Hand-over note after the visit to the national weather data service

They run their own ground stations and build their own receiving equipment. They now need a geostationary weather satellite, which they will operate themselves. One order, so one satellite a year at most.

**What it must do**
- Picture the whole Earth disc, 17.4° across, in visible and infrared light every 10 minutes. Directly below, at 12 µm, they want 2 km detail.
- Measure particles and the magnetic field, with one magnetic sensor at least 0.9 m out from the body.
- Work for ten years. Holding position costs 50 m/s a year.
- Supply 2,600 W at 50 V to the end of life, also through 72-minute eclipses.
- Talk to their stations at 1.7, 2.1 and 8.1 GHz.

**Launcher (fixed)**
- 1,194 mm clamp-band adapter, with a mating flange 1,215 mm across.
- 3,900 kg at most. Room 4.0 m across and 5.2 m high above the separation plane.
- 6 g along and 2 g across on the whole satellite. Allow 15 g on single units and 10 g on the imager.
- It lets go 1,800 m/s short of the final orbit. We cover the rest.

**Surroundings**
- Vacuum and full sun. Bought electronics want mounting faces between −10 and +50 °C.
- The launch range wants three closed barriers between each propellant tank and open air. Nothing that releases or fires may be live until the last person leaves.

**Money**
They have about 150 million euros, launch apart, tooling included. With one unit to carry it, special tooling hurts.

**Our side**
We have machining, sheet metal, welding, bonding and clean-room assembly. Our usual suppliers cover castings, forgings, composites, printing, moulding, springs, coatings, optics, electronics and space-rated units.

# The design

Axes: z points to Earth, +x south, −y east. Heights are from the separation plane.

**What sizes the satellite**

1. **Propellant.** I take 1,550 kg dry, and exhaust speeds of 3,100 m/s for the engine and 2,800 m/s for thrusters. After 500 m/s is kept for ten years on station, 1,950 kg of propellant gives the engine 1,970 m/s. That liquid weighs 115 kN at 6 g and decides the structure.
2. **Sunlight.** In June the cells lose 8% to slant, 3% to distance and 5% in the regulator, so 2,600 W needs 3,080 W. I fit 8 × 330 + 4 × 75 + 12 × 21 = 3,192 W, end-of-life rating, on 10.9 m².

**Heavy liquid above a 1.2 m ring**

3. **Two tanks stacked in a central tube.** Four tanks in a box would need frames to lead their load inward. The stack stands over the launcher ring, and its weight stays on the axis as it drains. Each liquid fills 845 l, so one 894 l tank type serves both.
4. **Tube: rolled 5052-H32, 3.04 mm.** Wound carbon is lighter, but needs a winding tool for one piece. The aluminium tube weighs 86 kg, and the mass limit leaves 400 kg. At the lower hand holes an estimated 3,150 kg, centred 1.2 m higher, gives 16 MPa axial and 22 MPa bending. Just above the launcher ring, 3,500 kg centred about 1.4 m higher gives 18 and 28. The plain wall buckles near 102 MPa.
5. **Doubled hand holes.** Each 180 mm hole takes 180 × 3.04 = 547 mm². A 4.76 mm doubler returns 2 × 60 × 4.76 = 571 mm².
6. **Tanks on 24 blades.** The blades let the shell swell. The full oxidiser tank puts 75 kN on a bonded ledge, 0.53 MPa in the glue.

**One wing and a cold north side**

7. **South wing only.** Two short wings would balance sunlight pressure, but the northern one would warm the imager's radiator. The price is about 33 N m s a day (4.6 µN/m² × 1.3 × 12 m² × 5.3 m). A wheel stores 68, so thrusters unload the wheels every day or two.
8. **Two folded panels, 2.16 × 2.77 m, on a yoke.** One 5.5 m panel wouldn't fit under 5.2 m. Cable loops keep the three hinge lines in step.
9. **Six hold-downs at 3 kN.** Two panels of about 26 kg pull 1.3 kN on each at 15 g.
10. **Canted engine.** The open wing shifts the centre of mass, so two wedges tilt the engine 2.8°. An estimated 15 mm miss leaves 6 N m; a balanced pair of aft thrusters gives 10 N × (0.56 + 0.73) m = 13.

**Seeing 2 km from 36,000 km**

11. **290 mm telescope.** A 200 mm one blurs 2.1 km at 12 µm. Here the 45° mirrors' cut corners trim the beam to 274 mm at its narrowest, which gives 1.6 km.
12. **Aluminium mirrors on an aluminium frame, with focus.** Even warming scales them alike. If the 430 mm rods are 1 K warmer than the mirrors, the secondary moves 0.01 mm and the focus 0.4 mm, so an actuator corrects it.
13. **Two single-axis mirrors.** A gimballed mirror would carry one motor on the other. Each of ours turns ±5° to scan, moving the view ±10° against the 8.7° needed.

**Heat, radio, magnetism**

14. **Radiators north and south.** Twelve tile fields make 5.2 m². At 45 °C they shed about 2,430 W, less 370 W of absorbed sun. That leaves 2,060 W, but up to 2,400 W stays in the box: 2,600 W used plus 140 W lost in the regulator, less 340 W that the coolers send to the imager's radiator. Four more fields, 340 mm wide and outside the south wall's hold-downs, must add 730 W. The skins carry heat barely 0.2 m from a heat pipe, so both walls need closer pipes, and units must move south until each wall can shed its own heat. At −10 °C the 6.8 m² then lose 1,480 W, so with the payload idle 440 W must stay on beside the heaters' 1,040 W.
15. **Horns with single-mode feeds.** The 130 mm guide passes 1.7 GHz and stops the next mode, which starts at 1.77.
16. **Hinged boom.** It puts the outer sensor 1.0 m from the wall.

**What moves, and with what**

| Axis | Needs | Has |
|---|---|---|
| Wing drive | under 1 N m to start, plus slip-ring drag | 0.06 × 100 × 121/20 × 0.6 = 22 N m |
| Wing hinges | bush and cable drag, to be measured | two springs a line, at least 0.58 N m when open |
| Scan mirrors | about 0.001 N m to reverse, plus bearing drag | 0.25 N m |
| Focus | 0.68 kg at 10 g: 67 N | 100 N, self-locking |
| Wheels | 0.0004 N m of sunlight torque | 0.075 N m each |
| Hold-down pins | 3 kN at friction 0.2, two faces: 1.2 kN | 1.5 kN |
| Calibration flap | hinge drag; a pin takes launch loads | 2 N m |
| Port cover, boom | hinge drag | one spring each, about 0.5 N m when open |

The drive's 50 mm titanium shaft runs in a preloaded angular-contact pair. At 22 N m its wheel teeth carry 364 N over a 12 mm face.

**Making**

- Panels: aluminium skins, cut from 1.5 m sheet and bonded to honeycomb. Seams get straps that lap 30 mm.
- Tube: four rolled quarters, welded. The engine and tank rings stay open by 5°, to spring to its bore.
- Most brackets: 5052 sheet, cut and bent at inside radii of 8 or 10 mm.
- Fittings, housings and hinges: 6061-T6, milled or turned.
- Horn flares, thrust cone, heat and nozzle shields: spun, as all are round.
- Pipes: titanium, with one bend radius for each size.
- Gears: 420 steel, hobbed, hardened, then ground at the fits.
- Mirrors: stress-relieved, cut last, then figured.
- Blankets: layered film, tailored and taped.
- Bought: tanks, engine, thrusters, valves, wheels, batteries, electronics, cells, coolers, bearings, reducer, slip ring and pin pullers.

**Cables and lines**

Wing power crosses the hinges in slack loops and passes the hollow shaft to a slip ring. The distributors have an outlet and a loom for each main electronics unit. Propellant lines are welded and clipped, mostly at 400 mm or less.

**Assembly and service**

1. Weld the tube; add lower deck, engine, lower doublers and oxidiser tank, then upper doublers and fuel tank. The doublers narrow the bore, so this order is fixed.
2. Add webs, wheels, helium bottle and lines, then the Earth deck.
3. Equip north and south walls lying flat, and close the box.
4. Fit horns and sensors, then the imager's bench with what stands on it, its housing and its radiator.
5. Hang, fold and tie down the wing.
6. Join the last plugs through eight 400 mm hatches. Close and blanket them, then fuel.

Later access is by peeling the blankets and opening the hatches.

**Check against the brief**

- Mass: met, 3,500 kg estimated against 3,900.
- Launcher room: met, 3.43 m across (4.0 allowed) and 4.60 m high (5.2).
- Adapter: met, 1,215 mm flange as the launcher fixes it.
- Launch loads: to be tested.
- Transfer and ten years' station keeping: not shown. 1,970 m/s against 1,800 is 9% spare on the assumed exhaust speeds and dry mass, without wheel unloading or leftover propellant. A full propellant budget must settle it before release.
- Ten years' work: not shown for what wears. The life of scan bearings, wheels and coolers must be worked out and tested.
- Power: to be tested. June gives 2,690 W before cable and diode losses, only 3% spare. These losses must be worked out; above 90 W, the wing needs more cells. An eclipse takes 3.3 of 11.1 kWh, with the regulator's loss.
- 2 km detail: to be tested; the optical limit is 1.6 km.
- Whole disc: reach met, ±10° against 8.7°. At one edge of its scan each mirror shows only 261 mm, which costs light.
- Ten minutes: to be tested with the detectors.
- Magnetic sensor: met, 1.0 m against 0.9.
- Particles: to be tested; three detector heads look out from the west wall.
- Temperatures: twelve tile fields fall short in June at full load; to be tested in vacuum with sixteen, closer heat pipes and the units shared out anew.
- Radio: to be tested. The antenna couplers' transfer switches still lack control leads, which must come from the computers.
- Three barriers: met to the engine (pyrotechnic, latch and engine valves). **Missed** to the thrusters, which have two and need series valves, and at the fill ports, where a valve and a cap also make two. Both propellant fill valves must be a type with two seats.
- Nothing live: met for the pin pullers and pyrotechnic valves, whose firing current passes one arming plug under the lower deck. **Missed** for the thruster, engine, latch and helium valves: their current doesn't pass the plug, so they are safe only while both drive units, and the distributor's outlets to the propellant and helium panels, are off. A second plug must break the valve supply of these units and panels.
- Price: not costed. Parts, hours and tooling must be added up against the 150 million euros. The rolled aluminium tube, standard sheet widths and bent brackets serve it.

Weakest spot: the wing latches. Late in the engine burn the wing loads its root hinges with 224 kg m × 400 N / 1,850 kg = 48 N m. That is about 1.1 kN on each 0.38 mm latch, or 560 MPa in bearing at its eye. Sudden thrust at an engine start can double both, so eye and stud must be worked out for 2.2 kN, and the latch thickened if either would yield. Test this first.

I have yet to put the series and two-seat valves, second plug, extra tiles, closer heat pipes, moved units and coupler leads into the model below. All of them hold up its release.

design.py (build123d, millimetres) builds the pieces and their assembly, and ends with product, the parts list, where each made piece names the folder of its shop programs. Its other words: bodies: what moves as one, the first standing still; joins: how the copies of a body hold; joints: a tree, each at 0 in the pose drawn; stops: copies that meet at the end of a range; couples: gears, screws, belts and cables; springs: their two ends; cables: drawn only; order: each copy with the way it comes from, and how far; show: about six seconds of the product at work; stands: false if it is held, hung or bolted down; mounted: what a wall, door or bench holds; bends: pressed aside as the other moves; yearly: how many are made in a year; spec: the ratings, loads, sizes and flows of such a product; drives: what moves each axis; unit: two parts of one bought reducer or screw; tolerances: datums, sizes and fits that matter, by piece. Part 1 of 7:

FILE: design.py
import cmath
import contextlib
import functools
import itertools
import math
import random
from collections import namedtuple

from build123d import *


# ================================================================ sizes
PITCH = {3: 0.5, 4: 0.7, 5: 0.8, 6: 1, 8: 1.25, 10: 1.5}  # ISO metric coarse
CLEAR = {3: 3.4, 4: 4.5, 5: 5.5, 6: 6.6}
HEAD = {3: 5.5, 4: 7, 5: 8.5, 6: 10}  # ISO 4762
LEAD_IN, SLIP, GRIP, BOND = 0.5, 0.02, 0.008, 0.05  # mouth chamfer, play of a pilot, oversize of a bearing seat, glue line
WIDE_BOND, DOWEL_GRIP, SHIM = 0.2, 0.02, 1  # glue line of rolled and sawn pieces, undersize of a dowel's hole, a shim that is peeled to fit
PLATE, PLATE_BEND = 4.76, 8  # bracket sheet and its inside radius
HEAVY, HEAVY_BEND, TITANIUM_BEND = 6.35, 10, 13
THIN, THIN_BEND = 1.52, 2

# ---- bus
SKIN, CORE, DEEP_CORE = 0.46, 25.4, 50.8  # honeycomb sandwich
PANEL, DEEP_PANEL = CORE + 2 * SKIN, DEEP_CORE + 2 * SKIN
BUS_X, BUS_Y, BUS_LOW, DECK = 955, 1125, 360, 2975
IN_X, IN_Y, FLOOR, CEILING = BUS_X - PANEL, BUS_Y - PANEL, BUS_LOW + PANEL, DECK - PANEL
WALL_SEAM, SOUTH_SEAM, DECK_SEAM = 1500, 1840, 100  # skins are spliced from 1.5 m sheet
SPLICE_LAP = 30  # a strap of the skin's gauge, let into the core under each seam, laps so far on both sheets
HATCHES, HATCH_D, HATCH_LAP = [(u, v) for u in (-680, 680) for v in (1000, 2250)], 400, 25  # two into each bay, under the east and west blankets
INSERT_GRIP = 20  # what a sunk screw clamps of a potted insert
TUBE_R, TUBE_WALL, TUBE_LOW = 597, 3.04, 70
TUBE_IN = TUBE_R - TUBE_WALL
CLAMP_FLANGE_R, LAUNCH_RING_IN, LAUNCH_RING_H = 607.5, 580, 130  # 1194 clamp band
CLAMP_FLANGE, CLAMP_RAMP, LIP_RECESS_R, LIP_RECESS, CLOCKING_SLOT = 5, 15, 592, 2.5, 12  # the adapter's shear lip centres it, and its key clocks it
DECK_RING, DECK_RING_FLANGE, DECK_RING_LEG, DECK_RING_BOLTS = 40, 8, 8, 622
RING_ARC = 355  # the rings are open, and spring to the tube as it is welded
RING_SCREWS = [7.5 + 15 * k for k in range(24) if k not in (9, 15)] + [133, 138, 145, 150, 224, 228.5, 237, 242]  # closer where the imager's feet cross the ring
CHANNEL_W, CHANNEL_H, CHANNEL_WALL = 31.75, 25.4, 2.5
WEB_IN = TUBE_R + CHANNEL_WALL
HEAT_PIPE, HEAT_PIPE_LENGTH = 12.7, 2000
NORTH_ROWS, SOUTH_ROWS = (700, 1150, 1700, 2250, 2720), (560, 830, 1200, 2650)  # heights of the heat pipes
TILE_FIELD, TILE = (380, 1150), 0.2
TILE_ROWS, TILE_COLUMNS = (1050, 2280), {"North": (-850, -300, 300, 850), "South": (-300, 300)}
WALL_HEATER, WALL_HEATER_Y = (80, 180, 0.3), 56  # one across each heat pipe that carries no battery
BORDER = 70

NORTH_UNITS = [[("Transponder", -250), ("Transponder", 250), ("Antenna coupler", -500)],  # by rows: the unit and its place along the wall
               [("Actuator unit", -800), ("Computer", -330), ("Computer", 330)],
               [("Actuator unit", -750), ("Power distributor", -300), ("Imager electronics", 400), ("Space weather unit", 880)],
               [("Data radio", -650), ("Data radio", -250), ("Cooler electronics", 250), ("Cooler electronics", 650)],
               [("Amplifier", -750), ("Amplifier", -300), ("Gyro unit", 300), ("Gyro unit", 700), ("Antenna coupler", -1015)]]
BATTERY_ROW = [("Battery module", 130 + 198 * k) for k in range(5)]  # west, against the bottle and the imager's electronics; their lugs point up and down the wall, where a key reaches them
SOUTH_UNITS = [BATTERY_ROW, BATTERY_ROW, [("Power regulator", -400), ("Power distributor", 330), ("Release unit", -850)], [("Data radio", -350), ("Data radio", 350), ("Amplifier", 780)]]
WING_DRIVER_AT, AFT_ANTENNA_AT = (330, 1700), (-60, 1050)
WHEELS_AT = [(-690, -810, 45), (-690, 810, -45), (-260, -870, -90), (-260, 870, 90), (260, 870, 180)]

# ---- propulsion
TANK_R, TANK_BARREL, TANK_DOME, TANK_WALL, TANK_CROWN, TANK_Z = 568, 292, 450, 2.3, 1.5, (1100, 2330)
TANK_OUTLET, TANK_INLET, ULLAGE, TUBE_PORT = -560, 560, 158, 24  # the tanks are filled to 94.5%
PIPE_D, PIPE_WALL, PIPE_BEND, PIPE_RUN, PIPE_SOCKET, PIPE_PLAY = 9.525, 0.7, 30, 660, 16, 0.06
LINE_D, STUB_D, PORT_R = 6.35, 16, 545  # each stub ends just inside a hand hole, where the welding head reaches it
HAND_HOLE, HAND_HOLES = 180, (495, 1715)  # in each stave: under the tanks, and between them
DOUBLER_D, DOUBLER_R = 300, TUBE_IN - WIDE_BOND  # a ring of plate inside each hand hole gives back the section that the hole takes
DOUBLER_RIVET, DOUBLER_RIVET_HOLE, DOUBLER_GRIP = 6, 6.1, TUBE_WALL + WIDE_BOND + PLATE
DOUBLER_ROWS, DOUBLER_STEP, DOUBLER_STEPS = (105, 135), 25, 6  # two staggered rows of rivets run down both sides from the top, and end clear of the lower deck
TANK_PORTS = [(45, TANK_OUTLET, PIPE_D), (225, TANK_OUTLET, LINE_D), (225, TANK_INLET, LINE_D)]  # to the engine, to the thrusters, from the helium
BAND_R, BAND_H, BAND_THREAD, BAND_SCREWS = TUBE_IN - SHIM, 23, 12, [7.5 + 15 * k for k in range(24)]  # the band is a ring of pads; four shim strips round it are peeled to the tube's bore
# Each pad hangs on a blade from the tank's girth ring, 13 clear of the shell. At 22 bar the ring grows 1.3: a blade bends at 170 MPa, and pushes on the tube with 0.3 kN.
GIRTH_R, GIRTH_Z, GIRTH_H, BLADE_W, BLADE_T = 590, 100, 20, 50, 3
TANK_RING_T, TANK_RING_H = 6.35, 38.1
ENGINE_SEAT, ENGINE_RING, ENGINE_RING_Z, ENGINE_BOLTS, ENGINE_FLANGE, ENGINE_VALVE, ENGINE_INLET = 400, 19.05, 250, 62, 150, 90, 450
ENGINE_RING_R = TUBE_IN - WIDE_BOND - ENGINE_RING / 2
THRUST_CONE_T, HEAT_SHIELD_T, HEAT_SHIELD_Z, DISH_BEND = 3.04, 0.61, 372, 6
ENGINE_CANT, ENGINE_WASHER, WASHER_HOLE = 2.8, 6.35, 7.5
VALVE, VALVE_FEET, PIPE_CLAMPS = (70, 60, 94), [(x, y) for x in (-20, 20) for y in (-42, 42)], (790, 1120, 1450)
BOTTLE_AT, BOTTLE_R, BOTTLE_H, BOTTLE_BOLTS, BOTTLE_NECK = (330, -840), 210, 1250, 130, 40
STAY_Z, STAY_ROW, STAY_WEB, STAY_WALL = FLOOR + BOTTLE_H + 20, 36, (-170, -40, 90), (-10, 55, 120)  # the stay's screws, from the bottle's axis
THRUSTER_BOLTS, THRUSTER_VALVE, THRUSTER_BACK, THRUSTER_FLANGE = 28, 40, 70, 4
NORTH_THRUSTER_Y, NORTH_THRUSTER_Z = 600, (1430, 1975)
LINE_WALL, HELIUM_WALL, LINE_BEND = 0.7, 1.2, 16  # for 22 and for 310 bar
LINE_H, BEHIND_WALL, STUB, FITTING = 46, 95, 20, 16  # lines stand so far off deck, webs and tube, and off a wall; a weld stub's length, and that of a tee's arm
TWIN = 6  # to the thrusters two like lines run side by side: the fuel's so far on in x, y and z, the oxidiser's so far back
MAIN_X, MAIN_Y, MAIN_Z, ON_WEB, TUBE_CLAMP = -905, 1070, FLOOR + LINE_H, PANEL / 2 + LINE_H, 25  # a tank's line is clamped to the tube so many degrees from the web
WEB_NOTCH, MAIN_NOTCH, NOTCH_Y, BRANCH_NOTCH = 190, (50, 66), -935, 50  # lines cross a web in notches that are open to its outer edge
PROPELLANT_PANEL_AT, PRESSURE_PANEL_AT = (-810, 1200), (-815, 2200)  # on the north and the south face of the east web
FILL_R, FILL_STUB, HELIUM_FILL_Y = 790, 55, (-650, -950)  # oxidiser and fuel are filled 1.1 m apart, beside their isolation valves
FILL_THREADS = {"Helium": (11.1, "7/16-20"), "Oxidiser": (14.3, "9/16-18"), "Fuel": (19, "3/4-16 left-hand")}  # UNJF: no hose fits another's port
SKIN_PLUGS = [(x, -960) for x in (540, 600, 660)]  # under the lower deck: the umbilicals for data and power, and the arming plug

# ---- wing: its two panels fold about lines along y
WING_X, WING_HALF, WING_LOW, WING_TOP = 1135, 1080, 130, 2900
WING_CORE, WING_SKIN = 22.225, 0.3
WING_PANEL, WING_MID = WING_CORE + 2 * WING_SKIN, (WING_LOW + WING_TOP) / 2
HINGE_GAP, HINGE_EDGE, HINGE_Y, ROOT_HINGE_Y = 10.3, 35, 600, 55  # axis to a leaf's face, and to a panel's edge
FOLD = HINGE_GAP + WING_CORE / 2
INNER_X, OUTER_X, KNEE_X, YOKE_X, ROOT_X = (WING_X + k * FOLD for k in (-1, 1, -2, -3, -4))
KNEE_Z, ELBOW_Z, ROOT_Z = WING_LOW - HINGE_EDGE, WING_TOP + HINGE_EDGE, 1490  # the folded wing balances on its drive
LEAF_W, LEAF_L, LEAF_HOLES = 80, 130, (-88, -116)
LUG, LUG_L, LUGS = 14, 22, ((-40, -29.5), (18.5, 29))
BRACKET_T, BRACKET_ENDS, BRACKET_HOLES = 12.7, (-45, 50), [(x, y) for x in (-28, 28) for y in (-36, 42)]
HINGE_PIN, HINGE_BUSH, BUSH_L, CLIP_GROOVE, CLIP_T = 6.35, 9, 10, 5, 0.7
WIRE, COILS, COIL_PITCH, SPRING_LEG, PRELOAD = 2, 15.5, 2.1, 30, 100
LATCH_T, LATCH_GAP, LATCH_EYE, LATCH_RAMP, STUD_D, STUD_L, STUD_AT, STUD_OUT = 0.38, 0.8, 5.8, 20, 5, 10, 7, 2.6
STUD_TAPER = math.tan(math.radians(7))  # the eye wedges on it, and draws the leaf to its stop
EYE_AT = STUD_AT + STUD_D / 2 - LATCH_GAP * STUD_TAPER - LATCH_EYE / 2
LATCH_HOLES = [(-HINGE_GAP - BRACKET_T / 2, v) for v in (-5.5, 5.5)]
COIL_R, COIL_L = HINGE_GAP - WIRE / 2, COILS * COIL_PITCH
COVER_SWING = 90 + math.degrees(math.asin(HINGE_GAP / (HINGE_GAP + WING_CORE)))
YOKE_W, YOKE_WALL, YOKE_SPREAD, YOKE_HEAD, YOKE_NECK = 44.45, 1.6, 27, 110, 70
CROSSBAR_Z, HEADBAR_Z = KNEE_Z + LEAF_L + YOKE_W / 2, ROOT_Z - LEAF_L - YOKE_W / 2
YOKE_ARM = (HEADBAR_Z - CROSSBAR_Z - YOKE_W) / math.cos(math.radians(YOKE_SPREAD))
ROOT_PLATE, ROOT_PLATE_HALF, ROOT_BOLTS = 9.53, 105, 31
PULLEY_R, PULLEY_W, PULLEY_BOLTS, LOOP_WIRE, NIPPLE = 33, 10, 9, 1.5, 4.2
ANCHOR_OUT, ANCHOR_HOLES, SHEATH = 7, [(-18, 0), (18, 0)], 4
ARM_HOLES = [(FOLD, -60), (FOLD, -100)]
YOKE_ARM_HOLES = [(-FOLD, KNEE_Z - CROSSBAR_Z + k) for k in (-12, 12)]
ROOT_ARM_HOLES = [(-HINGE_GAP - BRACKET_T - ROOT_PLATE / 2, k) for k in (-42, 42)]
HOLD_DOWNS = [(y, WING_MID + z) for y in (-600, 600) for z in (-790, 790)] + [(0, WING_MID + z) for z in (-590, 590)]
CONE_H, CONE_NECK, CONE_NECK_D = INNER_X - WING_PANEL / 2 - BUS_X, 45, 44
CONE_FOOT, CONE_FLANGE, CONE_BOLTS, CONE_SCREWS = 146, 8, 65, 8  # at 15 g sideways a cone takes 194 N m, and its worst insert 0.75 kN
ROD_D, ROD_BORE, ROD_THREAD, ROD_TIP, ROD_EYE, ROD_SLACK, BUSH_FLOOR, DISC_PACK = 12.7, 14.5, 10, 1200, 9, 2, 5, 4.6
RELEASE_Z, RELEASE_PIN, RELEASE_REACH, RELEASE_STROKE, RELEASE_NOSE, RELEASE_SEAT, RELEASE_L = CONE_H - 24, 6, 14, 22, 12, 19, 80
PANEL_BUSH, PANEL_BUSH_BORE, SPIGOT_D, SPIGOT_H, SPIGOT_TAPER = 40, 26, 32, 4, 30
PIN_D, PIN_HEIGHT, PIN_OUT, PIN_STROKE, PULLER_NOSE, PULLER_HOLES = 5, 14, 19, 17, 11, [(-35, -17), (-35, 17)]
SHIELD_Y, SHIELD_L, SHIELD_W, SHIELD_BAR, SHIELD_ROWS, SHIELD_HOLES = 858, 335, 78, 19.05, (-96, 96), (-14, 10, 34)
EDGE_CLIP, TOP_CLIPS, SIDE_CLIPS = 18, (-295, 0, 295), (-1045, -330, 0, 330, 1045)  # across the panels' edges; from their middle
GUARD_W, GUARD_H, GUARD_L = 44.45, 19.05, 380
GUARDS, GUARD_SCREWS = {"Inner panel": 2660, "Outer panel": 250}, [(6.5, z) for z in (-80, 80)]
STRING_W, STRING_H, STRIP_H, CELL_T = 2120, 530, 120, 0.5
CELL_ROWS = [("Cell string", 285), ("Cell strip", 690), ("Cell string", 1100)]  # from the panel's middle
FILLER_W, FILLER_H, FILLERS = 1010, 72, [(-555, 590), (555, 590), (0, 792)]  # between the hold-downs
# After ten years 10.9 m2 give 3190 W. Less 5% in the regulator, that is 2690 W at the June solstice, and 3030 W at an equinox, when load and recharge take 2750.

# ---- wing drive, along z from the south wall's inner face
MODULE, WHEEL_TEETH, PINION_TEETH, BACKLASH, WAVE_RATIO = 1, 121, 20, 0.06, 100
CENTRES = MODULE * (WHEEL_TEETH + PINION_TEETH) / 2
WHEEL_FACE, PINION_FACE = (-28, -16), (-29, -15)
CASE_X, CASE_Y, CASE_DEPTH, BOSS_D, BOSS_L, COVER_T = (-72, 112), 72, 36, 92, 32, 12.7
CASE_MOUNTS, CASE_SCREWS, CASE_DOWELS = [(x, y) for x in (-60, 100) for y in (-60, 60)], [(x, y) for x in (-42, 50) for y in (-62, 62)], [(100, -40), (100, 40)]
SHAFT_D, SHAFT_BORE, MAIN_BEARING, KEY, KEY_L, KEY_Z = 50, 36, (50, 72, 12), 6, 20, -14
SHAFT_HEAD = ROOT_X - HINGE_GAP - BRACKET_T - ROOT_PLATE - IN_X
COVER_BACK = -CASE_DEPTH - COVER_T
POD_D, POD_FRONT_BOLTS, POD_BOLTS, RETAINER_BOLTS, ENCODER_BOLTS, SLIP_RING_EARS = 66, 27, 29, 41, 18, 44
PINION_BEARING, ROTOR_BEARING, SCAN_BEARING = (12, 28, 8), (8, 16, 5), (20, 32, 7)
PINION_SEAT, SPLINE_SEAT, MOTOR_FRONT, MOTOR_BACK, CAP_BACK = -40, -84, -96, -130, -136
ROTOR_SEATS, ROTOR_FLAT, ROTOR_FLAT_L, STATOR_Z = (-102, -132), 2.5, 6.5, -125
SHAFT_FLANGE, KEY_SEAT, SLIP_RING_PILOT, POD_PILOT, ROOT_PILOT, NUT_RECESS = 76, 3.5, 44, 36, 44, 6.5
CUP_FACE, CUP_BOSS, CUP_PILOT, CUP_SCREWS, SPLINE_SCREWS = SPLINE_SEAT + 17.5, 2.4, 11, 8.5, 22  # the size 14 cup-type strain wave set
HUB_BORE, HUB_KEY, HUB_KEY_L, HUB_KEY_SEAT = 8, 2, 10, 1.2
INDEX_R, INDEX_NOSE = 48, 19  # a magnet in the main gear passes a Hall switch once a turn: the wing's home
NIP, WAVE_SPRING, FLOAT = 0.05, 1.5, 0.012  # the retainer's shim is peeled so far under the outer rings; the rotor's rear bearing slides in its seat, on a spring

# ---- imager
RADIATOR_X = -BUS_X + DEEP_PANEL
RADIATOR = [(-1125, 3200), (800, 3200), (800, 4300), (525, 4300), (525, 4600), (-820, 4600), (-820, 4300), (-1125, 4300)]
SHROUD = [(RADIATOR_X, -800), (-290, -800), (-75, -70), (-75, 650), (-225, 800), (RADIATOR_X, 800)]
SHROUD_T, SHROUD_BEND, SHROUD_LOW, ROOF, SHROUD_SEAM = 3.04, 4, 3420, 4215, -40
BENCH = 3520
BENCH_LOW = BENCH - DEEP_PANEL
FEET = [(-870, -350, 90), (-870, 110, 90), (-330, -350, -90), (-290, 110, -90), (-600, -640, 180), (-600, -196, 180), (-600, 196, 0), (-600, 425, 0)]  # four blades along y and four along x
FOOT_FLANGE, FOOT_EDGE, FOOT_ROW, FOOT_GAP = 55, 20, 36, -120  # the inner feet are reached through the gap between the northern two
FOOT_LOW, FOOT_TOP = ([(side * x, -FOOT_ROW) for side in (-1, 1) for x in row] for row in ((38, 114, 190), (40, 120)))  # screws into the deck, and into the bench
HARD_POINT_L, HARD_POINT_W, BENCH_POINT_L, BENCH_POINT_W = 420, 38.1, 290, 25.4  # solid bars in the cores of deck and bench, at both ends of each foot
RADIATOR_ROWS, RADIATOR_PIPE, RADIATOR_PIPE_AT = [3570 + 140 * k for k in range(5)], (1800, 25.4), 160  # heat pipes as deep as the core
CONDENSER, CONDENSER_AT, CONDENSER_HOLES = (100, 620, 12), (200, RADIATOR_ROWS[2]), [(0, v) for v in (-210, -70, 70, 210)]
RADIATOR_TILES, RADIATOR_TILES_AT = (380, 1080), [(u, 3750) for u in (-400, 0, 400, 800)]  # the screws lie between the fields
PORT_X, PORT_Y, DRUM_R, DRUM_T, DRUM_TOP = -410, 450, 325, 2.28, 4518
LID_R, LID_T, LID_RIM, LID_HINGE_R, LID_LATCH_R, LID_WAY, LID_GUIDE = 345, 2.28, 26, 395, 366, 20, -56
LID_RIB_Y, LID_RIB_L, LID_RIB_H = 30, 632, 25
SHELF_T, TAB_DROP, TAB_T = 6.35, BRACKET_T + 2 * HINGE_GAP + WING_CORE, 4.76
HOOD_Y, HOOD_BACK, HOOD_TOP, HOOD_FACE_T, HOOD_WALL = -570, -320, 4555, 12.7, 6.35
PLINTH_W, PLINTH_WALL, PLINTH_L = 76.2, 2.3, 570
HOOD = [(-858, ROOF + PLINTH_W), (-275, ROOF + PLINTH_W), (-160, 4450), (-160, HOOD_TOP), (-858, HOOD_TOP)]
HOOD_SLOT, HOOD_WINDOW, HOOD_RIBS, HOOD_POCKET = (-800, -205, 4398, 4535), (-775, -315, 4315, 4462), 6, 8
DUCT_X, DUCT_END, DUCT_TOP, DUCT_KNEE = (-800, -290), -70, 4505, -100
FLAP_Y, FLAP_Z, FLAP_H, FLAP_T, FLAP_POCKET, FLAP_PIN = -275, 4475, 190, 12.7, 10.5, 6
FLAP_LOCK, FLAP_STOP, FLAP_NOTCH, FLAP_BLANKET = 157, 120, 6, 264  # launch lock and stop pin, from the hinge; the lock takes 60 N at 10 g
# scanners and telescope
MIRROR_L, MIRROR_T, MIRROR_SKIN, MIRROR_AXIS, TRUNNION_PILOT, TRUNNION_BOLTS, SCAN_RANGE = 400, 31.75, 7, 10, 10, 18, 5
EAST_WEST_W, NORTH_SOUTH_W = 290, 370  # the first mirror in the beam is wider by the sweep of the second
CHEEK_W, CHEEK_T, CHEEK_REACH, CHEEK_Z, SCAN_BACK_T, SCAN_BOLTS, SCAN_FEET = 110, 19.05, 250, 14, 12.7, 35, 90
SCAN_SEAT, CUP_D, CUP_BOLTS, SCAN_STATOR = 17, 84, 47, 76
STOP_R, STOP_L, STOP_SUNK, OVERRUN = 49, 30, 10, 2
BLACKBODY_LOOK, DIFFUSER_LOOK = 90, 27.5  # the north-south mirror turns so far to look down into the blackbody, and by two relay mirrors at the diffuser
BLACKBODY, BLACKBODY_HOLES = (320, 40), [(x, y) for x in (-120, 120) for y in (-45, 45)]
RELAY_X, RELAY_Y, RELAY_Z, RELAY_OFFSET = -700, -260, 4100, 110
DIFFUSER, DIFFUSER_X, DIFFUSER_Z = (130, 100, 5), -478, 4340  # midway between the solstices' shadows: its middle, 80 wide, which the relay mirrors see, is sunlit on every day of the year
SCAN_POSTS, POST_D, POST_WALL = [(-130, -45), (-130, 45)], 12.7, 3
BEAM_HEIGHT = CHEEK_REACH + SCAN_BACK_T
BEAM, SCOPE_X, PRIMARY_Y, SPIDER_Y, METERING, METERING_ROD = BENCH + BEAM_HEIGHT, -715, -260, 170, 135, 15.875
ANGLE, ANGLE_T, ANGLE_HOLE = 50.8, 6.35, 33
TABLE_AT, TABLE_W, TABLE_L, TABLE_H = (-600, -540), 480, 420, BEAM_HEIGHT - 45
COOLERS_AT, COLD_FINGER, STRAP_D, STRAP_HOLE = [(-577, -604), (-435, -668)], 185, 16, 30  # under the table, each on a strap 33 long to its focal plane: 2.9 W/K
BENCH_DRIVERS_AT = [(-460, 85), (-290, 85)]
SENSOR_UNIT_AT = (-190, -110)
PRIMARY_D, PRIMARY_CURVE, SECONDARY_D, VERTEX, FOCAL_PATH = 290, 1100, 94, 26, 285  # VERTEX: thickness on the axis
BAFFLE_D, BAFFLE_WALL, BAFFLE_L, HOOD_D, HOOD_L, HOOD_FLOOR = 82.55, 1.2, 135, 120, 53, 2  # between them the tube and the hood hide the sky from the detectors
FOCUS_RANGE, FOCUS_GAP, FOCUS_TIP, FOCUS_ROD, FOCUS_BOLTS = 0.5, 3, -15, 12, 33  # a step of 0.001 moves the focus 0.04, in a depth of 0.18 each way
SMALL_MIRROR_T, MIRROR_THREAD, STAND_L, STAND_H, FOLD_HOLES = 24, 13, 70, 63.5, [(-30, 14), (30, 14)]

# ---- deck
TRACKERS_AT, WEST_TRACKER_AT = [(-720, 965, 0), (-440, 965, -110)], (640, 2720, -160)
POD_UNIT_AT = (-75, -690, 55)
Horn = namedtuple("Horn", "x y mouth throat height flare")
S_HORN, L_HORN = Horn(598, -365, 248, 135, 585, 170), Horn(600, 895, 308, 180, 650, 200)
NEAR_HORN, FAR_HORN = Horn(892, -976, 96, 36, 220, 0), Horn(-69, 1275, 130, 45, 290, 0)
NEAR_HORN_Z, FAR_HORN_Z, HORN_T, HORN_LIP, HORN_BASE, FILM = 3130, 2820, 1.21, 16, 6.35, 0.5
RIVET, RIVET_GRIP, RIVET_EDGE = 2, 2 * HORN_T + FILM, 4  # through ring, cap and lip
HORN_BOLTS, HORN_FOOT, HORN_VENT = 8, 16, 8.5  # screws and rim of a large horn's base, from its throat; vents that let the air out in ascent
Feed = namedtuple("Feed", "bore length probe_z probe")  # a single-mode guide, whose probe lies across it a quarter wave from the floor
L_FEED, S_FEED, X_FEED = Feed(130, 170, 73, 40), Feed(100, 140, 61, 32), Feed(26, 45, 17, 8)
TOWER_X, TOWER_H, TOWER_BASE, TOWER_TOP = 950, 470, (330, 175), (150, 145)  # depth and half width
MAST_AT, MAST_TILT, MAST_H, MAST_W = (885, 1025), 13, 670, 44.45
MAST_FEET, MAST_LEAN = [(x, y) for x in (-50, 33) for y in (-60, 60)], (MAST_H - 2 * HEAVY) * math.tan(math.radians(MAST_TILT))
FIN_AT, FIN_LEAN, FIN_H, FIN_WAY = (885, 450), 125, 205, -55
BOOM_X, BOOM_Z, BOOM_L, BOOM_W, BOOM_WALL, BOOM_SENSORS, BOOM_LOCK = -385, 1560, 1000, 25.4, 1.6, (660, 990), 830
WEDGE_TILT, WHEEL_BOLTS, TRACKER_TILT, TRACKER_BOLTS = 30, 120, 45, 50
DRIVER, DRIVER_WALL, DRIVER_BOARD, BOARD_Z = (150, 100, 27), 3, (100, 70), 8
BOARD_HOLES, LID_HOLES = [(x, y) for x in (-45, 45) for y in (-30, 30)], [(x, y) for x in (-57, 57) for y in (-44, 44)]
DRIVER_FEET = [(x, y) for x in (-69, 69) for y in (-25, 25)]
DRIVER_PLUGS = {"J1": (-30, 14), "J2": (-30, -14), "J3": (30, 14), "J4": (30, -14)}
WINDOW_AT, WINDOW = (210, 1740), (80, 120)  # of the east wall's thruster
AFT_THRUSTERS, AFT_THRUSTER_OUT, AFT_DROP = (-730, -330, 560), 30, 140  # the gold sleeves wrap their valves and lines
AFT_LINE, HANGER_SPAN, HANGER_W = 21, 68, 60.325  # depth of the lines under the deck; a hanger of flat bar
MAGNETOMETERS_AT = [(-200, 1320), (400, 1420)]  # under the east blanket
DETECTORS_AT, MONITOR_AT = [(-280, 2330, 0), (250, 2330, 180), (-280, 2700, -90)], (-200, 2050, 0)  # open to space on the west wall; the heads look south, north and to Earth
FAR_HORN_FOOT, LEAD_HOLE, LINE_HOLE, LOOM_HOLE = 130, 16, 36, 60
EAST_PUFF, BUTTON_D, BUTTON_PITCH = 26, 12, 330
BUTTONS = [(x, top - k * BUTTON_PITCH) for x, top, count in ((-875, 2480, 4), (-590, 2710, 4), (30, 2710, 3), (-160, 1630, 1), (365, 2260, 2), (655, 2760, 4)) for k in range(count)]  # they tuft the east blanket
CLOTH, HEM = 1, 15

UP = (Align.CENTER, Align.CENTER, Align.MIN)
CENTRE = [(0, 0)]


# ================================================================ features
def frame(origin, z, x):
    return Plane(origin, x_dir=x, z_dir=z).location


def polar(radius, angle):
    return radius * math.cos(math.radians(angle)), radius * math.sin(math.radians(angle))


def bolt_circle(radius, count, start=0, centre=(0, 0)):
    return [(centre[0] + x, centre[1] + y) for x, y in (polar(radius, start + 360 * k / count) for k in range(count))]


def corners_at(x, y):
    return [(-x, -y), (x, -y), (x, y), (-x, y)]


def oblong(x0, x1, y0, y1):
    return [(x0, y0), (x1, y0), (x1, y1), (x0, y1)]


def around(corners):
    return zip(corners, corners[1:] + corners[:1])


def inset(rim, by):
    """The closed line of complex points that runs so far to the left of rim, with mitred corners."""
    ways = [(b - a) / abs(b - a) for a, b in around(rim)]
    return [p + 1j * by * (u + v) / (1 + (u * v.conjugate()).real) for p, u, v in zip(rim, ways[-1:] + ways, ways)]


def shrunk(plan, by):
    return [(p.real, p.imag) for p in inset([complex(*p) for p in plan], by)]


def encloses(rim, p):
    return sum((a.imag > p.imag) != (b.imag > p.imag) and p.real < a.real + (p.imag - a.imag) * (b - a).real / (b - a).imag for a, b in around(rim)) % 2 == 1


def off_line(a, b, p):
    return abs(p - a - (b - a) * min(max(((p - a) / (b - a)).real, 0), 1))


def outline(corners, radius=0, on=Plane.XY):
    """A polygon with rounded corners, facing along the plane's normal."""
    turn = sum(a[0] * b[1] - a[1] * b[0] for a, b in around(list(corners)))
    with BuildSketch() as sketch:
        Polygon(*(corners if turn > 0 else corners[::-1]), align=None)
        if radius:
            fillet(sketch.vertices(), radius)
    return on * sketch.sketch


def half_section(*corners):
    """What is revolved about z: corners are (diameter, z), or (diameter, z, chamfer)."""
    points, line = [complex(c[0] / 2, c[1]) for c in corners], []
    for before, p, after, corner in zip(points[-1:] + points, points, points[1:] + points[:1], corners):
        line += [p + (q - p) / abs(q - p) * corner[2] for q in (before, after)] if len(corner) > 2 else [p]
    return outline([(p.real, p.imag) for p in line], on=Plane.XZ)


def folded(corners, thickness, radius, on=Plane.XZ):
    """The section of a bent sheet, which lies to the left of the open line through corners."""
    line = [complex(*p) for p in corners]
    ways = [(b - a) / abs(b - a) for a, b in zip(line, line[1:])]
    left = [p + 1j * thickness * (u + v) / (1 + (u * v.conjugate()).real) for p, u, v in zip(line, ways[:1] + ways, ways + ways[-1:])]
    with BuildSketch() as sketch:
        Polygon(*[(p.real, p.imag) for p in line + left[::-1]], align=None)
        for p, q, u, v in zip(line[1:], left[1:], ways, ways[1:]):
            for corner, r in zip((p, q) if (v / u).imag > 0 else (q, p), (radius + thickness, radius)):
                fillet(sketch.vertices().sort_by_distance((corner.real, corner.imag))[0], r)
    return on * sketch.sketch


def boss(d, z0, z1, spots=CENTRE, on=Plane.XY, mode=Mode.ADD):
    with Locations(*[on.location * Pos(x, y, z0) for x, y in spots]):
        Cylinder(d / 2, z1 - z0, align=UP, mode=mode)


def bore(d, z0, z1, spots=CENTRE, on=Plane.XY):
    boss(d, z0, z1, spots, on, Mode.SUBTRACT)


def block(x0, x1, y0, y1, z0, z1, mode=Mode.ADD):
    with Locations((x0, y0, z0)):
        Box(x1 - x0, y1 - y0, z1 - z0, align=Align.MIN, mode=mode)


def seat(d, depth, on, spots=CENTRE):
    """A bore below the plane, with a lead-in."""
    bore(d, -depth, 0, spots, on)
    with Locations(*[on.location * Pos(x, y, -LEAD_IN) for x, y in spots]):
        Cone(d / 2, d / 2 + LEAD_IN, LEAD_IN, align=UP, mode=Mode.SUBTRACT)


def tapped(size, depth, on, spots=CENTRE):
    """A blind thread below the plane, drilled three pitches deeper."""
    bore(size, -depth, 0, spots, on)
    bore(size - PITCH[size], -depth - 3 * PITCH[size], 0, spots, on)


def top_at(z):
    return Plane.XY.offset(z)


def bottom_at(z):
    return Plane((0, 0, z), x_dir=(1, 0, 0), z_dir=(0, 0, -1))


def facing(origin, z, x):
    return Plane(origin, x_dir=x, z_dir=z)


def plate(corners, thickness, radius=0, holes=()):
    """A flat piece on z = 0; holes are (diameter, spots)."""
    with BuildPart() as part:
        extrude(outline(corners, radius), thickness)
        for d, spots in holes:
            bore(d, 0, thickness, spots)
    return part.part


def turned(*corners):
    with BuildPart() as part:
        revolve(half_section(*corners), Axis.Z)
    return part.part


def ring(inside, outside, length, edge=0):
    """A plain ring on z = 0, with its edges broken."""
    broken = (edge,) if edge else ()
    return turned((inside, 0, *broken), (outside, 0, *broken), (outside, length, *broken), (inside, length, *broken))


def box_tube(w, h, wall, length):
    with BuildPart() as part:
        with BuildSketch():
            Rectangle(w, h)
            Rectangle(w - 2 * wall, h - 2 * wall, mode=Mode.SUBTRACT)
        extrude(amount=length / 2, both=True)
    return part.part


def gear_outline(teeth, z):
    """Involute teeth of 20 degrees, the first on +x."""
    pitch = MODULE * teeth / 2
    base, root, tip = pitch * math.cos(math.radians(20)), pitch - 1.25 * MODULE, pitch + MODULE
    flank = [max(base, root), pitch, tip]

    def involute(r):
        return math.tan(math.acos(base / r)) - math.acos(base / r)

    half = [math.degrees((math.pi * MODULE / 2 - BACKLASH) / (2 * pitch) + involute(pitch) - involute(r)) for r in flank]
    edges, step = [], 360 / teeth
    for middle in (k * step for k in range(teeth)):
        for side in (-1, 1):
            edges.append(Edge.make_three_point_arc(*[polar(r, middle + side * a) for r, a in zip(flank, half)]))
            if base > root:
                edges.append(Edge.make_line(polar(root, middle + side * half[0]), polar(base, middle + side * half[0])))
        edges.append(Edge.make_three_point_arc(*[polar(tip, middle + side * half[2]) for side in (-1, 0, 1)]))
        edges.append(Edge.make_three_point_arc(*[polar(root, middle + a) for a in (half[0], step / 2, step - half[0])]))
    return Pos(0, 0, z) * Face(Wire(edges))


# ================================================================ blankets
# A blanket is tailored over a form. Its inner face is a net of flat facets: (points, facets).
def stitches(rim, pitch):
    return [math.ceil(abs(b - a) / pitch) for a, b in around(rim)]


def stitched(rim, counts):
    return [a + (b - a) * k / n for (a, b), n in zip(around(rim), counts) for k in range(n)]


def facets_between(spots):
    """Delaunay facets between spots of the plane, each counter-clockwise."""
    count = len(spots)
    spots = [p + cmath.rect(0.01, 2.4 * k) for k, p in enumerate(spots)] + [cmath.rect(3e4, k * math.tau / 3) for k in range(3)]

    def facet(i, j, k):
        a, b = spots[j] - spots[i], spots[k] - spots[i]
        centre = (abs(a) ** 2 * b - abs(b) ** 2 * a) / (2j * (a.conjugate() * b).imag)
        return [i, j, k], spots[i] + centre, abs(centre)

    net = [facet(count, count + 1, count + 2)]
    for n in range(count):
        sides = {side for corners, centre, radius in net if abs(spots[n] - centre) < radius for side in around(corners)}
        net = [f for f in net if abs(spots[n] - f[1]) >= f[2]] + [facet(i, j, n) for i, j in sorted(sides) if (j, i) not in sides]
    return [corners for corners, _, _ in net if max(corners) < count]


def quilt(plan, puff, pitch, crumple, openings=(), folds=(), lumps=(), buttons=()):
    """A blanket on a flat panel, taped down by a hem round its plan and its openings. It stands puff high, and is
    crumpled by so much at every pitch. folds: (from, to, height). lumps: (foot, crown, height), over a unit. It lies flat under its buttons."""
    dice = random.Random(len(plan) + puff + pitch)
    rims = [[complex(*p) for p in line] for line in (plan, *(line[::-1] for line in openings))]
    shoulders = [inset(rim, HEM + max(puff * 0.8, 10)) for rim in rims]
    feet = [[complex(*p) for p in foot] for foot, _, _ in lumps]
    seams = [[[Vector(p.real, p.imag, z) for p, z in zip(row, (puff + dice.uniform(-0.3, 0.3) * crumple, 0, 0))]
              for row in zip(*(stitched(line, stitches(rim, pitch)) for line in (shoulder, inset(rim, HEM), rim)))] for rim, shoulder in zip(rims, shoulders)]
    spots = [Vector(x, y, puff) for at in buttons for x, y in bolt_circle(BUTTON_D + 4, 3, 90, at)]

    def on_cloth(p):
        return sum(encloses(rim, p) for rim in shoulders) == 1

    def pin(p, height, apart=HEM):
        if on_cloth(p) and all(off_line(a, b, p) > pitch / 9 for rim in shoulders for a, b in around(rim)) and all(abs(p - complex(q.X, q.Y)) > apart for q in spots):
            spots.append(Vector(p.real, p.imag, height))

    def loose(p):
        return not any(encloses(inset(foot, -2 * HEM), p) for foot in feet) and all(abs(p - complex(*at)) > 3 * HEM for at in buttons)

    for foot, (_, crown, height) in zip(feet, lumps):
        crown = [complex(*p) for p in crown]
        for share, rise in ((1, 1), (0, 0), (0.5, 0.6)):
            for p in stitched([a + (b - a) * share for a, b in zip(foot, crown)], stitches(foot, pitch * 0.6)):
                pin(p, puff + (height - puff) * rise + dice.uniform(-1, 1) * crumple * (0.4 + 3 * share) * (1 - share), 2 * HEM if share == 1 else HEM / 2)
        pin(sum(crown) / len(crown), height + crumple)
    for a, b, height in ((complex(*a), complex(*b), height) for a, b, height in folds):
        count, across = max(round(abs(b - a) / pitch * 1.3), 2), 1j * (b - a) / abs(b - a) * (12 + 1.2 * height)
        for k in range(count + 1):
            p, rise = a + (b - a) * k / count, height * math.sin(math.pi * (k + 0.5) / (count + 1))
            for q, z in ((p, puff + rise), (p + across, puff - 0.2 * rise), (p - across, puff - 0.2 * rise)):
                if loose(q):
                    pin(q, z)
    (x0, x1), (y0, y1) = ((min(v), max(v)) for v in zip(*plan))
    for i, j in itertools.product(range(math.ceil((x1 - x0) / pitch)), range(math.ceil((y1 - y0) / pitch))):
        p = complex(x0 + (i + dice.uniform(0.1, 0.9)) * pitch, y0 + (j + dice.uniform(0.1, 0.9)) * pitch)
        if loose(p):
            pin(p, puff + dice.uniform(-1, 1) * crumple, pitch * 0.35)
    while True:  # a stitch is added wherever a facet would cross the shoulder
        points = [row[0] for seam in seams for row in seam] + spots
        facets = facets_between([complex(p.X, p.Y) for p in points])
        sides, numbers = {side for corners in facets for side in around(corners)}, itertools.count()
        loops = [[next(numbers) for _ in seam] for seam in seams]
        crossed = [(seam, k) for seam, loop in zip(seams, loops) for k, side in enumerate(around(loop)) if side not in sides]
        if not crossed:
            break
        for seam, k in crossed[::-1]:
            seam.insert(k + 1, [(p + q) / 2 for p, q in zip(seam[k], seam[(k + 1) % len(seam)])])
    facets = [f for f in facets if on_cloth(sum(complex(points[k].X, points[k].Y) for k in f) / 3)]
    for seam, loop in zip(seams, loops):
        size, hem = len(seam), len(points)
        points += [row[k] for k in (1, 2) for row in seam]
        for a, b in around(list(range(size))):
            facets += [[hem + size + a, hem + size + b, hem + b, hem + a], [hem + a, hem + b, loop[b]], [hem + a, loop[b], loop[a]]]
    return points, facets


def facet_normal(points, corners):
    a, b, c = (points[n] for n in corners[:3])
    return (b - a).cross(c - a).normalized()


def eased(net, sharpest):
    """Where a crease turns by more than sharpest, its ends sink or rise toward their neighbours."""
    points, facets = net
    for _ in range(30):
        normals = {side: facet_normal(points, corners) for corners in facets for side in around(corners)}
        for k in sorted({i for (i, j), n in normals.items() if points[i].Z > 0 and n.get_angle(normals[j, i]) > sharpest}):
            near = [points[j].Z for i, j in normals if i == k]
            points[k] += Vector(0, 0, (sum(near) / len(near) - points[k].Z) / 8)
    return points, facets


def sleeve(rows, pitch, crumple, shut=False):
    """A blanket wrapped round a unit, through rows of (height, plan) with like corners; shut closes its top."""
    dice = random.Random(len(rows) + pitch)
    rows = [(z, [complex(*p) for p in plan]) for z, plan in rows]
    counts = stitches(rows[0][1], pitch)
    levels = [(z0 + (z1 - z0) * k / n, [a + (b - a) * k / n for a, b in zip(low, high)])
              for (z0, low), (z1, high) in zip(rows, rows[1:]) for n in [math.ceil((z1 - z0) / pitch)] for k in range(n)] + rows[-1:]
    points, facets, size = [], [], sum(counts)
    for level, (z, plan) in enumerate(levels):
        rim, swell = stitched(plan, counts), crumple * (0 < level < len(levels) - 1)
        for p, out in zip(rim, inset(rim, -1)):
            p += (out - p) / abs(out - p) * swell * dice.random()
            points.append(Vector(p.real, p.imag, z + swell * dice.uniform(-0.5, 0.5)))
    for level, k in itertools.product(range(0, len(points) - size, size), range(size)):
        a, b = level + k, level + (k + 1) % size
        facets += [[a, b, b + size], [a, b + size, a + size]] if dice.random() < 0.5 else [[a, b, a + size], [b, b + size, a + size]]
    if shut:
        first, middle = len(points) - size, sum(rim) / size
        crown = [middle] * (encloses(rim, middle) and all(off_line(a, b, middle) > 2 * HEM for a, b in around(rim)))
        points += [Vector(p.real, p.imag, levels[-1][0] + crumple) for p in crown]
        top = rim + crown
        facets += [[first + k for k in f] for f in facets_between(top) if encloses(inset(rim, 0.1), sum(top[k] for k in f) / 3)]
    return points, facets


def free_sides(facets):
    sides = {side for corners in facets for side in around(corners)}
    return sorted((i, j) for i, j in sides if (j, i) not in sides)


def clear_of(normals):
    """The shift that comes nearest to one cloth thickness along each of the normals; a sharp crease is blunted."""
    a, b, c = (sum((n * n.dot(axis) for n in normals), axis * 0.01) for axis in (Vector(1, 0, 0), Vector(0, 1, 0), Vector(0, 0, 1)))
    pull = sum(normals, Vector()) * CLOTH
    shift = (b.cross(c) * pull.X + c.cross(a) * pull.Y + a.cross(b) * pull.Z) / a.dot(b.cross(c))
    return shift * min(1, 1.4 * CLOTH / shift.length)


def blanket(net):
    """The cloth, one thickness over its net."""
    points, facets = net
    normals, outer, edge = [[] for _ in points], [], free_sides(facets)
    for corners in facets:
        for n in corners:
            normals[n].append(facet_normal(points, corners))
    hem, rim = {n for corners in facets if len(corners) == 4 for n in corners}, {i for i, _ in edge}
    for k, (p, near) in enumerate(zip(points, normals)):
        outer.append(p + (Vector(0, 0, CLOTH) if k in hem else clear_of([Vector(n.X, n.Y) for n in near] if k in rim else near)))
    loops = [[outer[n] for n in f] for f in facets] + [[points[n] for n in f[::-1]] for f in facets] + [[points[i], points[j], outer[j], outer[i]] for i, j in edge]
    with BuildPart() as cloth:
        add(Solid(Shell([Face(Wire.make_polygon(loop)) for loop in loops])), clean=False)
    return cloth.part


def window_plan(grown=0):
    return oblong(WINDOW_AT[0] - WINDOW[0] - grown, WINDOW_AT[0] + WINDOW[0] + grown, WINDOW_AT[1] - WINDOW[1] - grown, WINDOW_AT[1] + WINDOW[1] + grown)


def lump(x0, x1, y0, y1, slope, height):
    return oblong(x0, x1, y0, y1), oblong(x0 + slope, x1 - slope, y0 + slope, y1 - slope), height


def east_net():
    plan = [(-BUS_X, BUS_LOW), (630, BUS_LOW), (BUS_X, 845), (BUS_X, DECK), (-BUS_X, DECK)]
    openings = [window_plan(2), oblong(BOOM_X - 50, BOOM_X + 75, BOOM_Z - 58, BOOM_Z + 55), oblong(BOOM_X - 30, BOOM_X + 30, BOOM_Z + BOOM_LOCK - 25, BOOM_Z + BOOM_LOCK + 85)]
    folds = [((658, 2890), (846, 2200), 24), ((550, 2870), (645, 2480), 16), ((428, 2430), (754, 1850), 22), ((414, 2060), (677, 1780), 20), ((400, 1830), (665, 1580), 16),
             ((-10, 2600), (110, 2300), 18), ((-880, 2510), (-590, 2730), 16), ((-880, 2200), (-600, 2560), 14), ((-860, 2860), (-480, 2640), 14),
             ((-880, 1120), (-520, 1180), 26), ((-60, 1270), (290, 1330), 26), ((540, 1360), (880, 1410), 28), ((-300, 480), (480, 1200), 24),
             ((560, 1230), (620, 720), 22), ((-700, 560), (-100, 1080), 18), ((700, 1250), (850, 950), 18), ((300, 2380), (300, 1980), 12)]
    lumps = [lump(-290, -40, 1960, 2900, 45, 115), lump(255, 415, 2480, 2900, 28, 90), lump(-300, -100, 1220, 1400, 45, 75), lump(300, 500, 1330, 1490, 45, 75), lump(-490, -370, 1090, 1300, 30, 85)]
    return quilt(plan, EAST_PUFF, 170, 9, openings, folds, lumps, BUTTONS)


def west_net():
    plan = oblong(-BUS_X, BUS_X, BUS_LOW, DECK)
    foot = oblong(-FAR_HORN.x - 55, -FAR_HORN.x + 55, FAR_HORN_Z - FAR_HORN_FOOT - 10, FAR_HORN_Z + 10)
    sensors = [spots_of(at, corners_at(118, 71)) for at in (WEST_TRACKER_AT, *DETECTORS_AT)] + [spots_of(MONITOR_AT, oblong(-48, 48, -105, 70))]
    return quilt(plan, 22, 260, 10, [window_plan(2), foot, *sensors], [((-850, 2700), (-450, 1900), 20), ((800, 600), (0, 1300), 20), ((-800, 1250), (-100, 1200), 20)])


SKIRT_FOOT = [(-880, -690), (-340, -690), (-195, -70), (-205, 330), (-330, 450), (-880, 450)]
POD_PLAN = [(-388, -888), (-392, -918), (-235, -1000), (65, -630), (-110, -520), (-240, -850)]
POD_Z, HARNESS_PLAN = (225, 640), [(29, -861), (111, -760), (41, -703), (-41, -804)]

def deck_net():
    plan = [(-BUS_X, -BUS_Y), (835, -BUS_Y), (835, -850), (BUS_X, -850), (BUS_X, -200), (600, -30), (600, 30), (BUS_X, 200), (BUS_X, 690), (520, 690), (395, 800), (395, BUS_Y),
            (-280, BUS_Y), (-280, 480), (-165, 350), (-165, -470), (90, -620), (140, -760), (30, -892), (-85, -850), (-230, -1020), (-420, -915), (-420, -735), (-BUS_X, -735)]
    folds = [((280, -990), (780, -1060), 42), ((-30, -990), (360, -1060), 38), ((335, -830), (750, -840), 34), ((150, -780), (700, -960), 30), ((200, -270), (380, -420), 30),
             ((720, -130), (890, -240), 28), ((-220, 920), (60, 600), 30), ((100, 1030), (300, 560), 26), ((230, -560), (420, -720), 34), ((-40, 150), (480, 120), 26)]
    lumps = [(oblong(-895, -478, -1068, -792), oblong(-690, -560, -935, -875), 450), (oblong(-108, 280, -420, 40), oblong(-60, 40, -300, -160), 370), lump(580, 720, -760, -610, 45, 100)]
    return eased(quilt(plan, 26, 135, 17, [bolt_circle(S_HORN.throat + 30, 10, 0, S_HORN[:2])], folds, lumps), 72)


def aft_net():
    return quilt(oblong(-BUS_X, BUS_X, -900, 900), 16, 330, 6, [bolt_circle(TUBE_R + DECK_RING + 25, 16), *[bolt_circle(40, 6, 0, at) for at in turned_over(FILL_VALVES[fluid] for fluid in FLUIDS)]])


def border_net():
    rim = oblong(-BUS_Y, BUS_Y, BUS_LOW, DECK)
    return quilt(rim, 10, 220, 8, [shrunk(rim, BORDER)])


def south_net(side):
    """Black film between the south wall's tiles and its border, notched round the hold-downs."""
    near, far, notch = TILE_COLUMNS["South"][1] + TILE_FIELD[0] / 2 + 4, BUS_Y - BORDER - 2, CONE_FOOT / 2 + 9
    plan = [(near, BUS_LOW + BORDER + 2), (far, BUS_LOW + BORDER + 2), (far, DECK - BORDER - 2), (near, DECK - BORDER - 2)]
    for y, z in sorted((at for at in HOLD_DOWNS if at[0] > 0), reverse=True):
        plan += [(near, z + notch), (y + notch + 22, z + notch), (y + notch + 22, z - notch), (near, z - notch)]
    folds = [((side * 1000, z), (side * 780, z - 380), 14) for z in (2820, 2250, 1650, 1050)]
    return quilt([(side * y, z) for y, z in plan[::side]], 14, 170, 7, folds=folds)


def shroud_side(k):
    """Length and place of the imager's k-th side, counted from the east one."""
    a, b = Vector(SHROUD[k]), Vector(SHROUD[k + 1])
    return (b - a).length, frame(a, (b - a).cross(Vector(0, 0, 1)), b - a)


def shroud_net(k, folds=()):
    return quilt(oblong(32 if k == 0 else 5, shroud_side(k)[0] - (32 if k == 4 else 5), SHROUD_LOW, ROOF), 20, 130, 7, folds=folds)


def imager_east_net():
    return shroud_net(0, [((80, 3710), (560, 3740), 10), ((90, 4100), (560, 4130), 9), ((110, 4020), (330, 3800), 13), ((480, 4060), (420, 3820), 12), ((120, 3640), (300, 3490), 12)])


def imager_slant_net():
    return shroud_net(1, [((60, 3790), (700, 3680), 10), ((80, 3900), (690, 4100), 15), ((330, 3850), (690, 3990), 12), ((70, 4080), (480, 4150), 12)])


def imager_south_net():
    return shroud_net(2, [((60, 3670), (660, 3670), 10), ((150, 4140), (110, 3780), 13), ((360, 4140), (300, 3780), 14), ((560, 4140), (500, 3780), 13)])


def imager_corner_net():
    return shroud_net(3)


def imager_west_net():
    return shroud_net(4)


def roof_front_net():
    return quilt([(-700, -800), (-292, -800), (-224, -570), (-700, -570)], 26, 110, 7, folds=[((-620, -700), (-340, -660), 10)])


def roof_back_net():
    return quilt([(-275, -200), (-115, -200), (-77, -70), (-77, 130), (-560, 110), (-560, -50), (-275, -50)], 30, 110, 9)


def radiator_wing_net():
    return quilt(oblong(-1125, -802, 3200, 4300), 14, 130, 6, lumps=[lump(-1070, -860, 3880, 4245, 18, 170), lump(-1070, -860, 3310, 3500, 18, 165)])


def radiator_top_net():
    return quilt(oblong(-800, 525, ROOF + 2, 4600), 14, 150, 6)


def skirt_net():
    """Hangs from the shroud's lower edge: z runs down, and y is turned round."""
    top = shrunk([(-880, SHROUD[0][1]), *SHROUD[1:-1], (-880, SHROUD[-1][1])], 2)
    return sleeve([(z, [(x, -y) for x, y in plan[::-1]]) for z, plan in ((0, top), (SHROUD_LOW - DECK, SKIRT_FOOT))], 170, 12)


def tent_net():
    foot = [(-876, -62), (-580, -62), (-580, 120), (-876, 200)]
    return sleeve([(0, foot), (295, [(-876, -60), (-595, -60), (-595, 90), (-876, 140)]), (415, oblong(-876, -735, -45, 55))], 90, 4, shut=True)


def pod_foot_net():
    return sleeve([(0, POD_PLAN), (POD_Z[0], POD_PLAN)], 80, 11)


def harness_net():
    return sleeve([(0, HARNESS_PLAN), (POD_Z[1] - 30, shrunk(HARNESS_PLAN, 6))], 55, 11, shut=True)


def pod_net():
    return sleeve([(0, POD_PLAN), (POD_Z[1] - POD_Z[0], POD_PLAN)], 95, 9, shut=True)


def horn_net(horn):
    """Hangs under a horn's lip: z runs down."""
    radii = ((0, horn.mouth - HORN_LIP + 9), (horn.flare, horn.throat + 10), (horn.height - HORN_T - HORN_BASE - 7, horn.throat + 9))
    return sleeve([(z, bolt_circle(r, 20)) for z, r in radii], 105, 15)


def tower_plan(depth, half, back=16):
    """Grooved at the back, for the sun sensors' leads."""
    side = [(-back - 40, 56), (-back, 66), (-back, half - 12), (-back - 14, half - 4), (-depth, 12)]
    return [(x, -y) for x, y in side[::-1]] + side


def tower_net():
    rows = [(0, tower_plan(TOWER_BASE[0] - 8, TOWER_BASE[1] - 12)), (TOWER_H - PLATE, tower_plan(*TOWER_TOP))]
    return sleeve(rows, 480, 0, shut=True)


def mast_net():
    x, y = MAST_AT
    return sleeve([(0, oblong(x - 78, x + 68, y - 100, y + 98)), (MAST_H, oblong(x - 38, x + 97, y + MAST_LEAN - 67, y + MAST_LEAN + 58))], 75, 15)


def fin_net():
    x, y = (FIN_AT[k] + polar(FIN_LEAN + 20, FIN_WAY)[k] for k in (0, 1))
    return sleeve([(0, [(640, BUS_LOW + 3), (BUS_X - 3, BUS_LOW + 3), (BUS_X - 3, 805), (922, 805), (770, 620)]),
                   (FIN_H, [(x - 55, y - 45), (x + 45, y - 45), (x + 45, y + 50), (x + 20, y + 55), (x - 45, y + 45)])], 110, 8)


def nozzle_net():
    """Hangs round a thruster's valve and lines, and ends at its flange, behind the nozzle's shield."""
    def plan(half, front, back, corner):
        return [(x * (half - corner * k), y - math.copysign(corner, y) * (1 - k)) for x, y, ks in ((-1, -front, (0, 1)), (1, -front, (1, 0)), (1, back, (0, 1)), (-1, back, (1, 0))) for k in ks]

    return sleeve([(0, plan(46, 44, OUTRIGGER_HOLES[-1][1] + 10, 10)), (AFT_DROP - PLATE, plan(43, 36, 36, 6))], 55, 5)


def corner_net():
    """Stands out from the north wall's border, at its upper east corner."""
    return sleeve([(0, corners_at(BORDER / 2 - 5, 60)), (105, oblong(-12, 20, -40, 5))], 60, 5, shut=True)


def fluxgate_net():
    return sleeve([(0, corners_at(44, 52)), (66, corners_at(40, 46))], 45, 6, shut=True)


def lid_net():
    rim = bolt_circle(LID_R - 2, 24)
    return quilt([*rim[13:], *rim[:12], (-255, 50), (-255, -50)], 9, 130, 4)


def leaf_net():
    return quilt(oblong(-LEAF_W / 2, LEAF_W / 2, -LEAF_L, -5), 5, LEAF_L, 2)


def hood_net():  # its two halves meet in a raised seam
    middle = (HOOD[0][0] + HOOD[3][0]) / 2
    return quilt(oblong(HOOD[0][0], HOOD[3][0], HOOD_Y, HOOD_BACK), 7, 130, 4, folds=[((middle, HOOD_Y + 45), (middle, HOOD_BACK - 45), 7)])


def flap_net():
    return quilt(oblong(DUCT_X[0] + 8, DUCT_X[0] + 8 + FLAP_BLANKET, 20 - FLAP_H + 8, -12), 5, 60, 3)


def make_east_blanket():
    return blanket(east_net())


def make_west_blanket():
    return blanket(west_net())


def make_deck_blanket():
    return blanket(deck_net())


def make_aft_blanket():
    return blanket(aft_net())


def make_border_blanket():
    return blanket(border_net())


def make_south_east_blanket():
    return blanket(south_net(-1))


def make_south_west_blanket():
    return blanket(south_net(1))


def make_imager_east_blanket():
    return blanket(imager_east_net())


def make_imager_slant_blanket():
    return blanket(imager_slant_net())


def make_imager_south_blanket():
    return blanket(imager_south_net())


def make_imager_corner_blanket():
    return blanket(imager_corner_net())


def make_imager_west_blanket():
    return blanket(imager_west_net())


def make_roof_front_blanket():
    return blanket(roof_front_net())


def make_roof_back_blanket():
    return blanket(roof_back_net())


def make_radiator_wing_blanket():
    return blanket(radiator_wing_net())


def make_radiator_top_blanket():
    return blanket(radiator_top_net())


def make_skirt_blanket():
    return blanket(skirt_net())


def make_tent_blanket():
    return blanket(tent_net())


def make_pod_foot_blanket():
    return blanket(pod_foot_net())


def make_pod_blanket():
    return blanket(pod_net())


def make_tower_blanket():
    return blanket(tower_net())


def make_mast_blanket():
    return blanket(mast_net())


def make_fin_blanket():
    return blanket(fin_net())


def make_nozzle_blanket():
    return blanket(nozzle_net())


def make_corner_blanket():
    return blanket(corner_net())


def make_fluxgate_blanket():
    return blanket(fluxgate_net())


def make_lid_blanket():
    return blanket(lid_net())
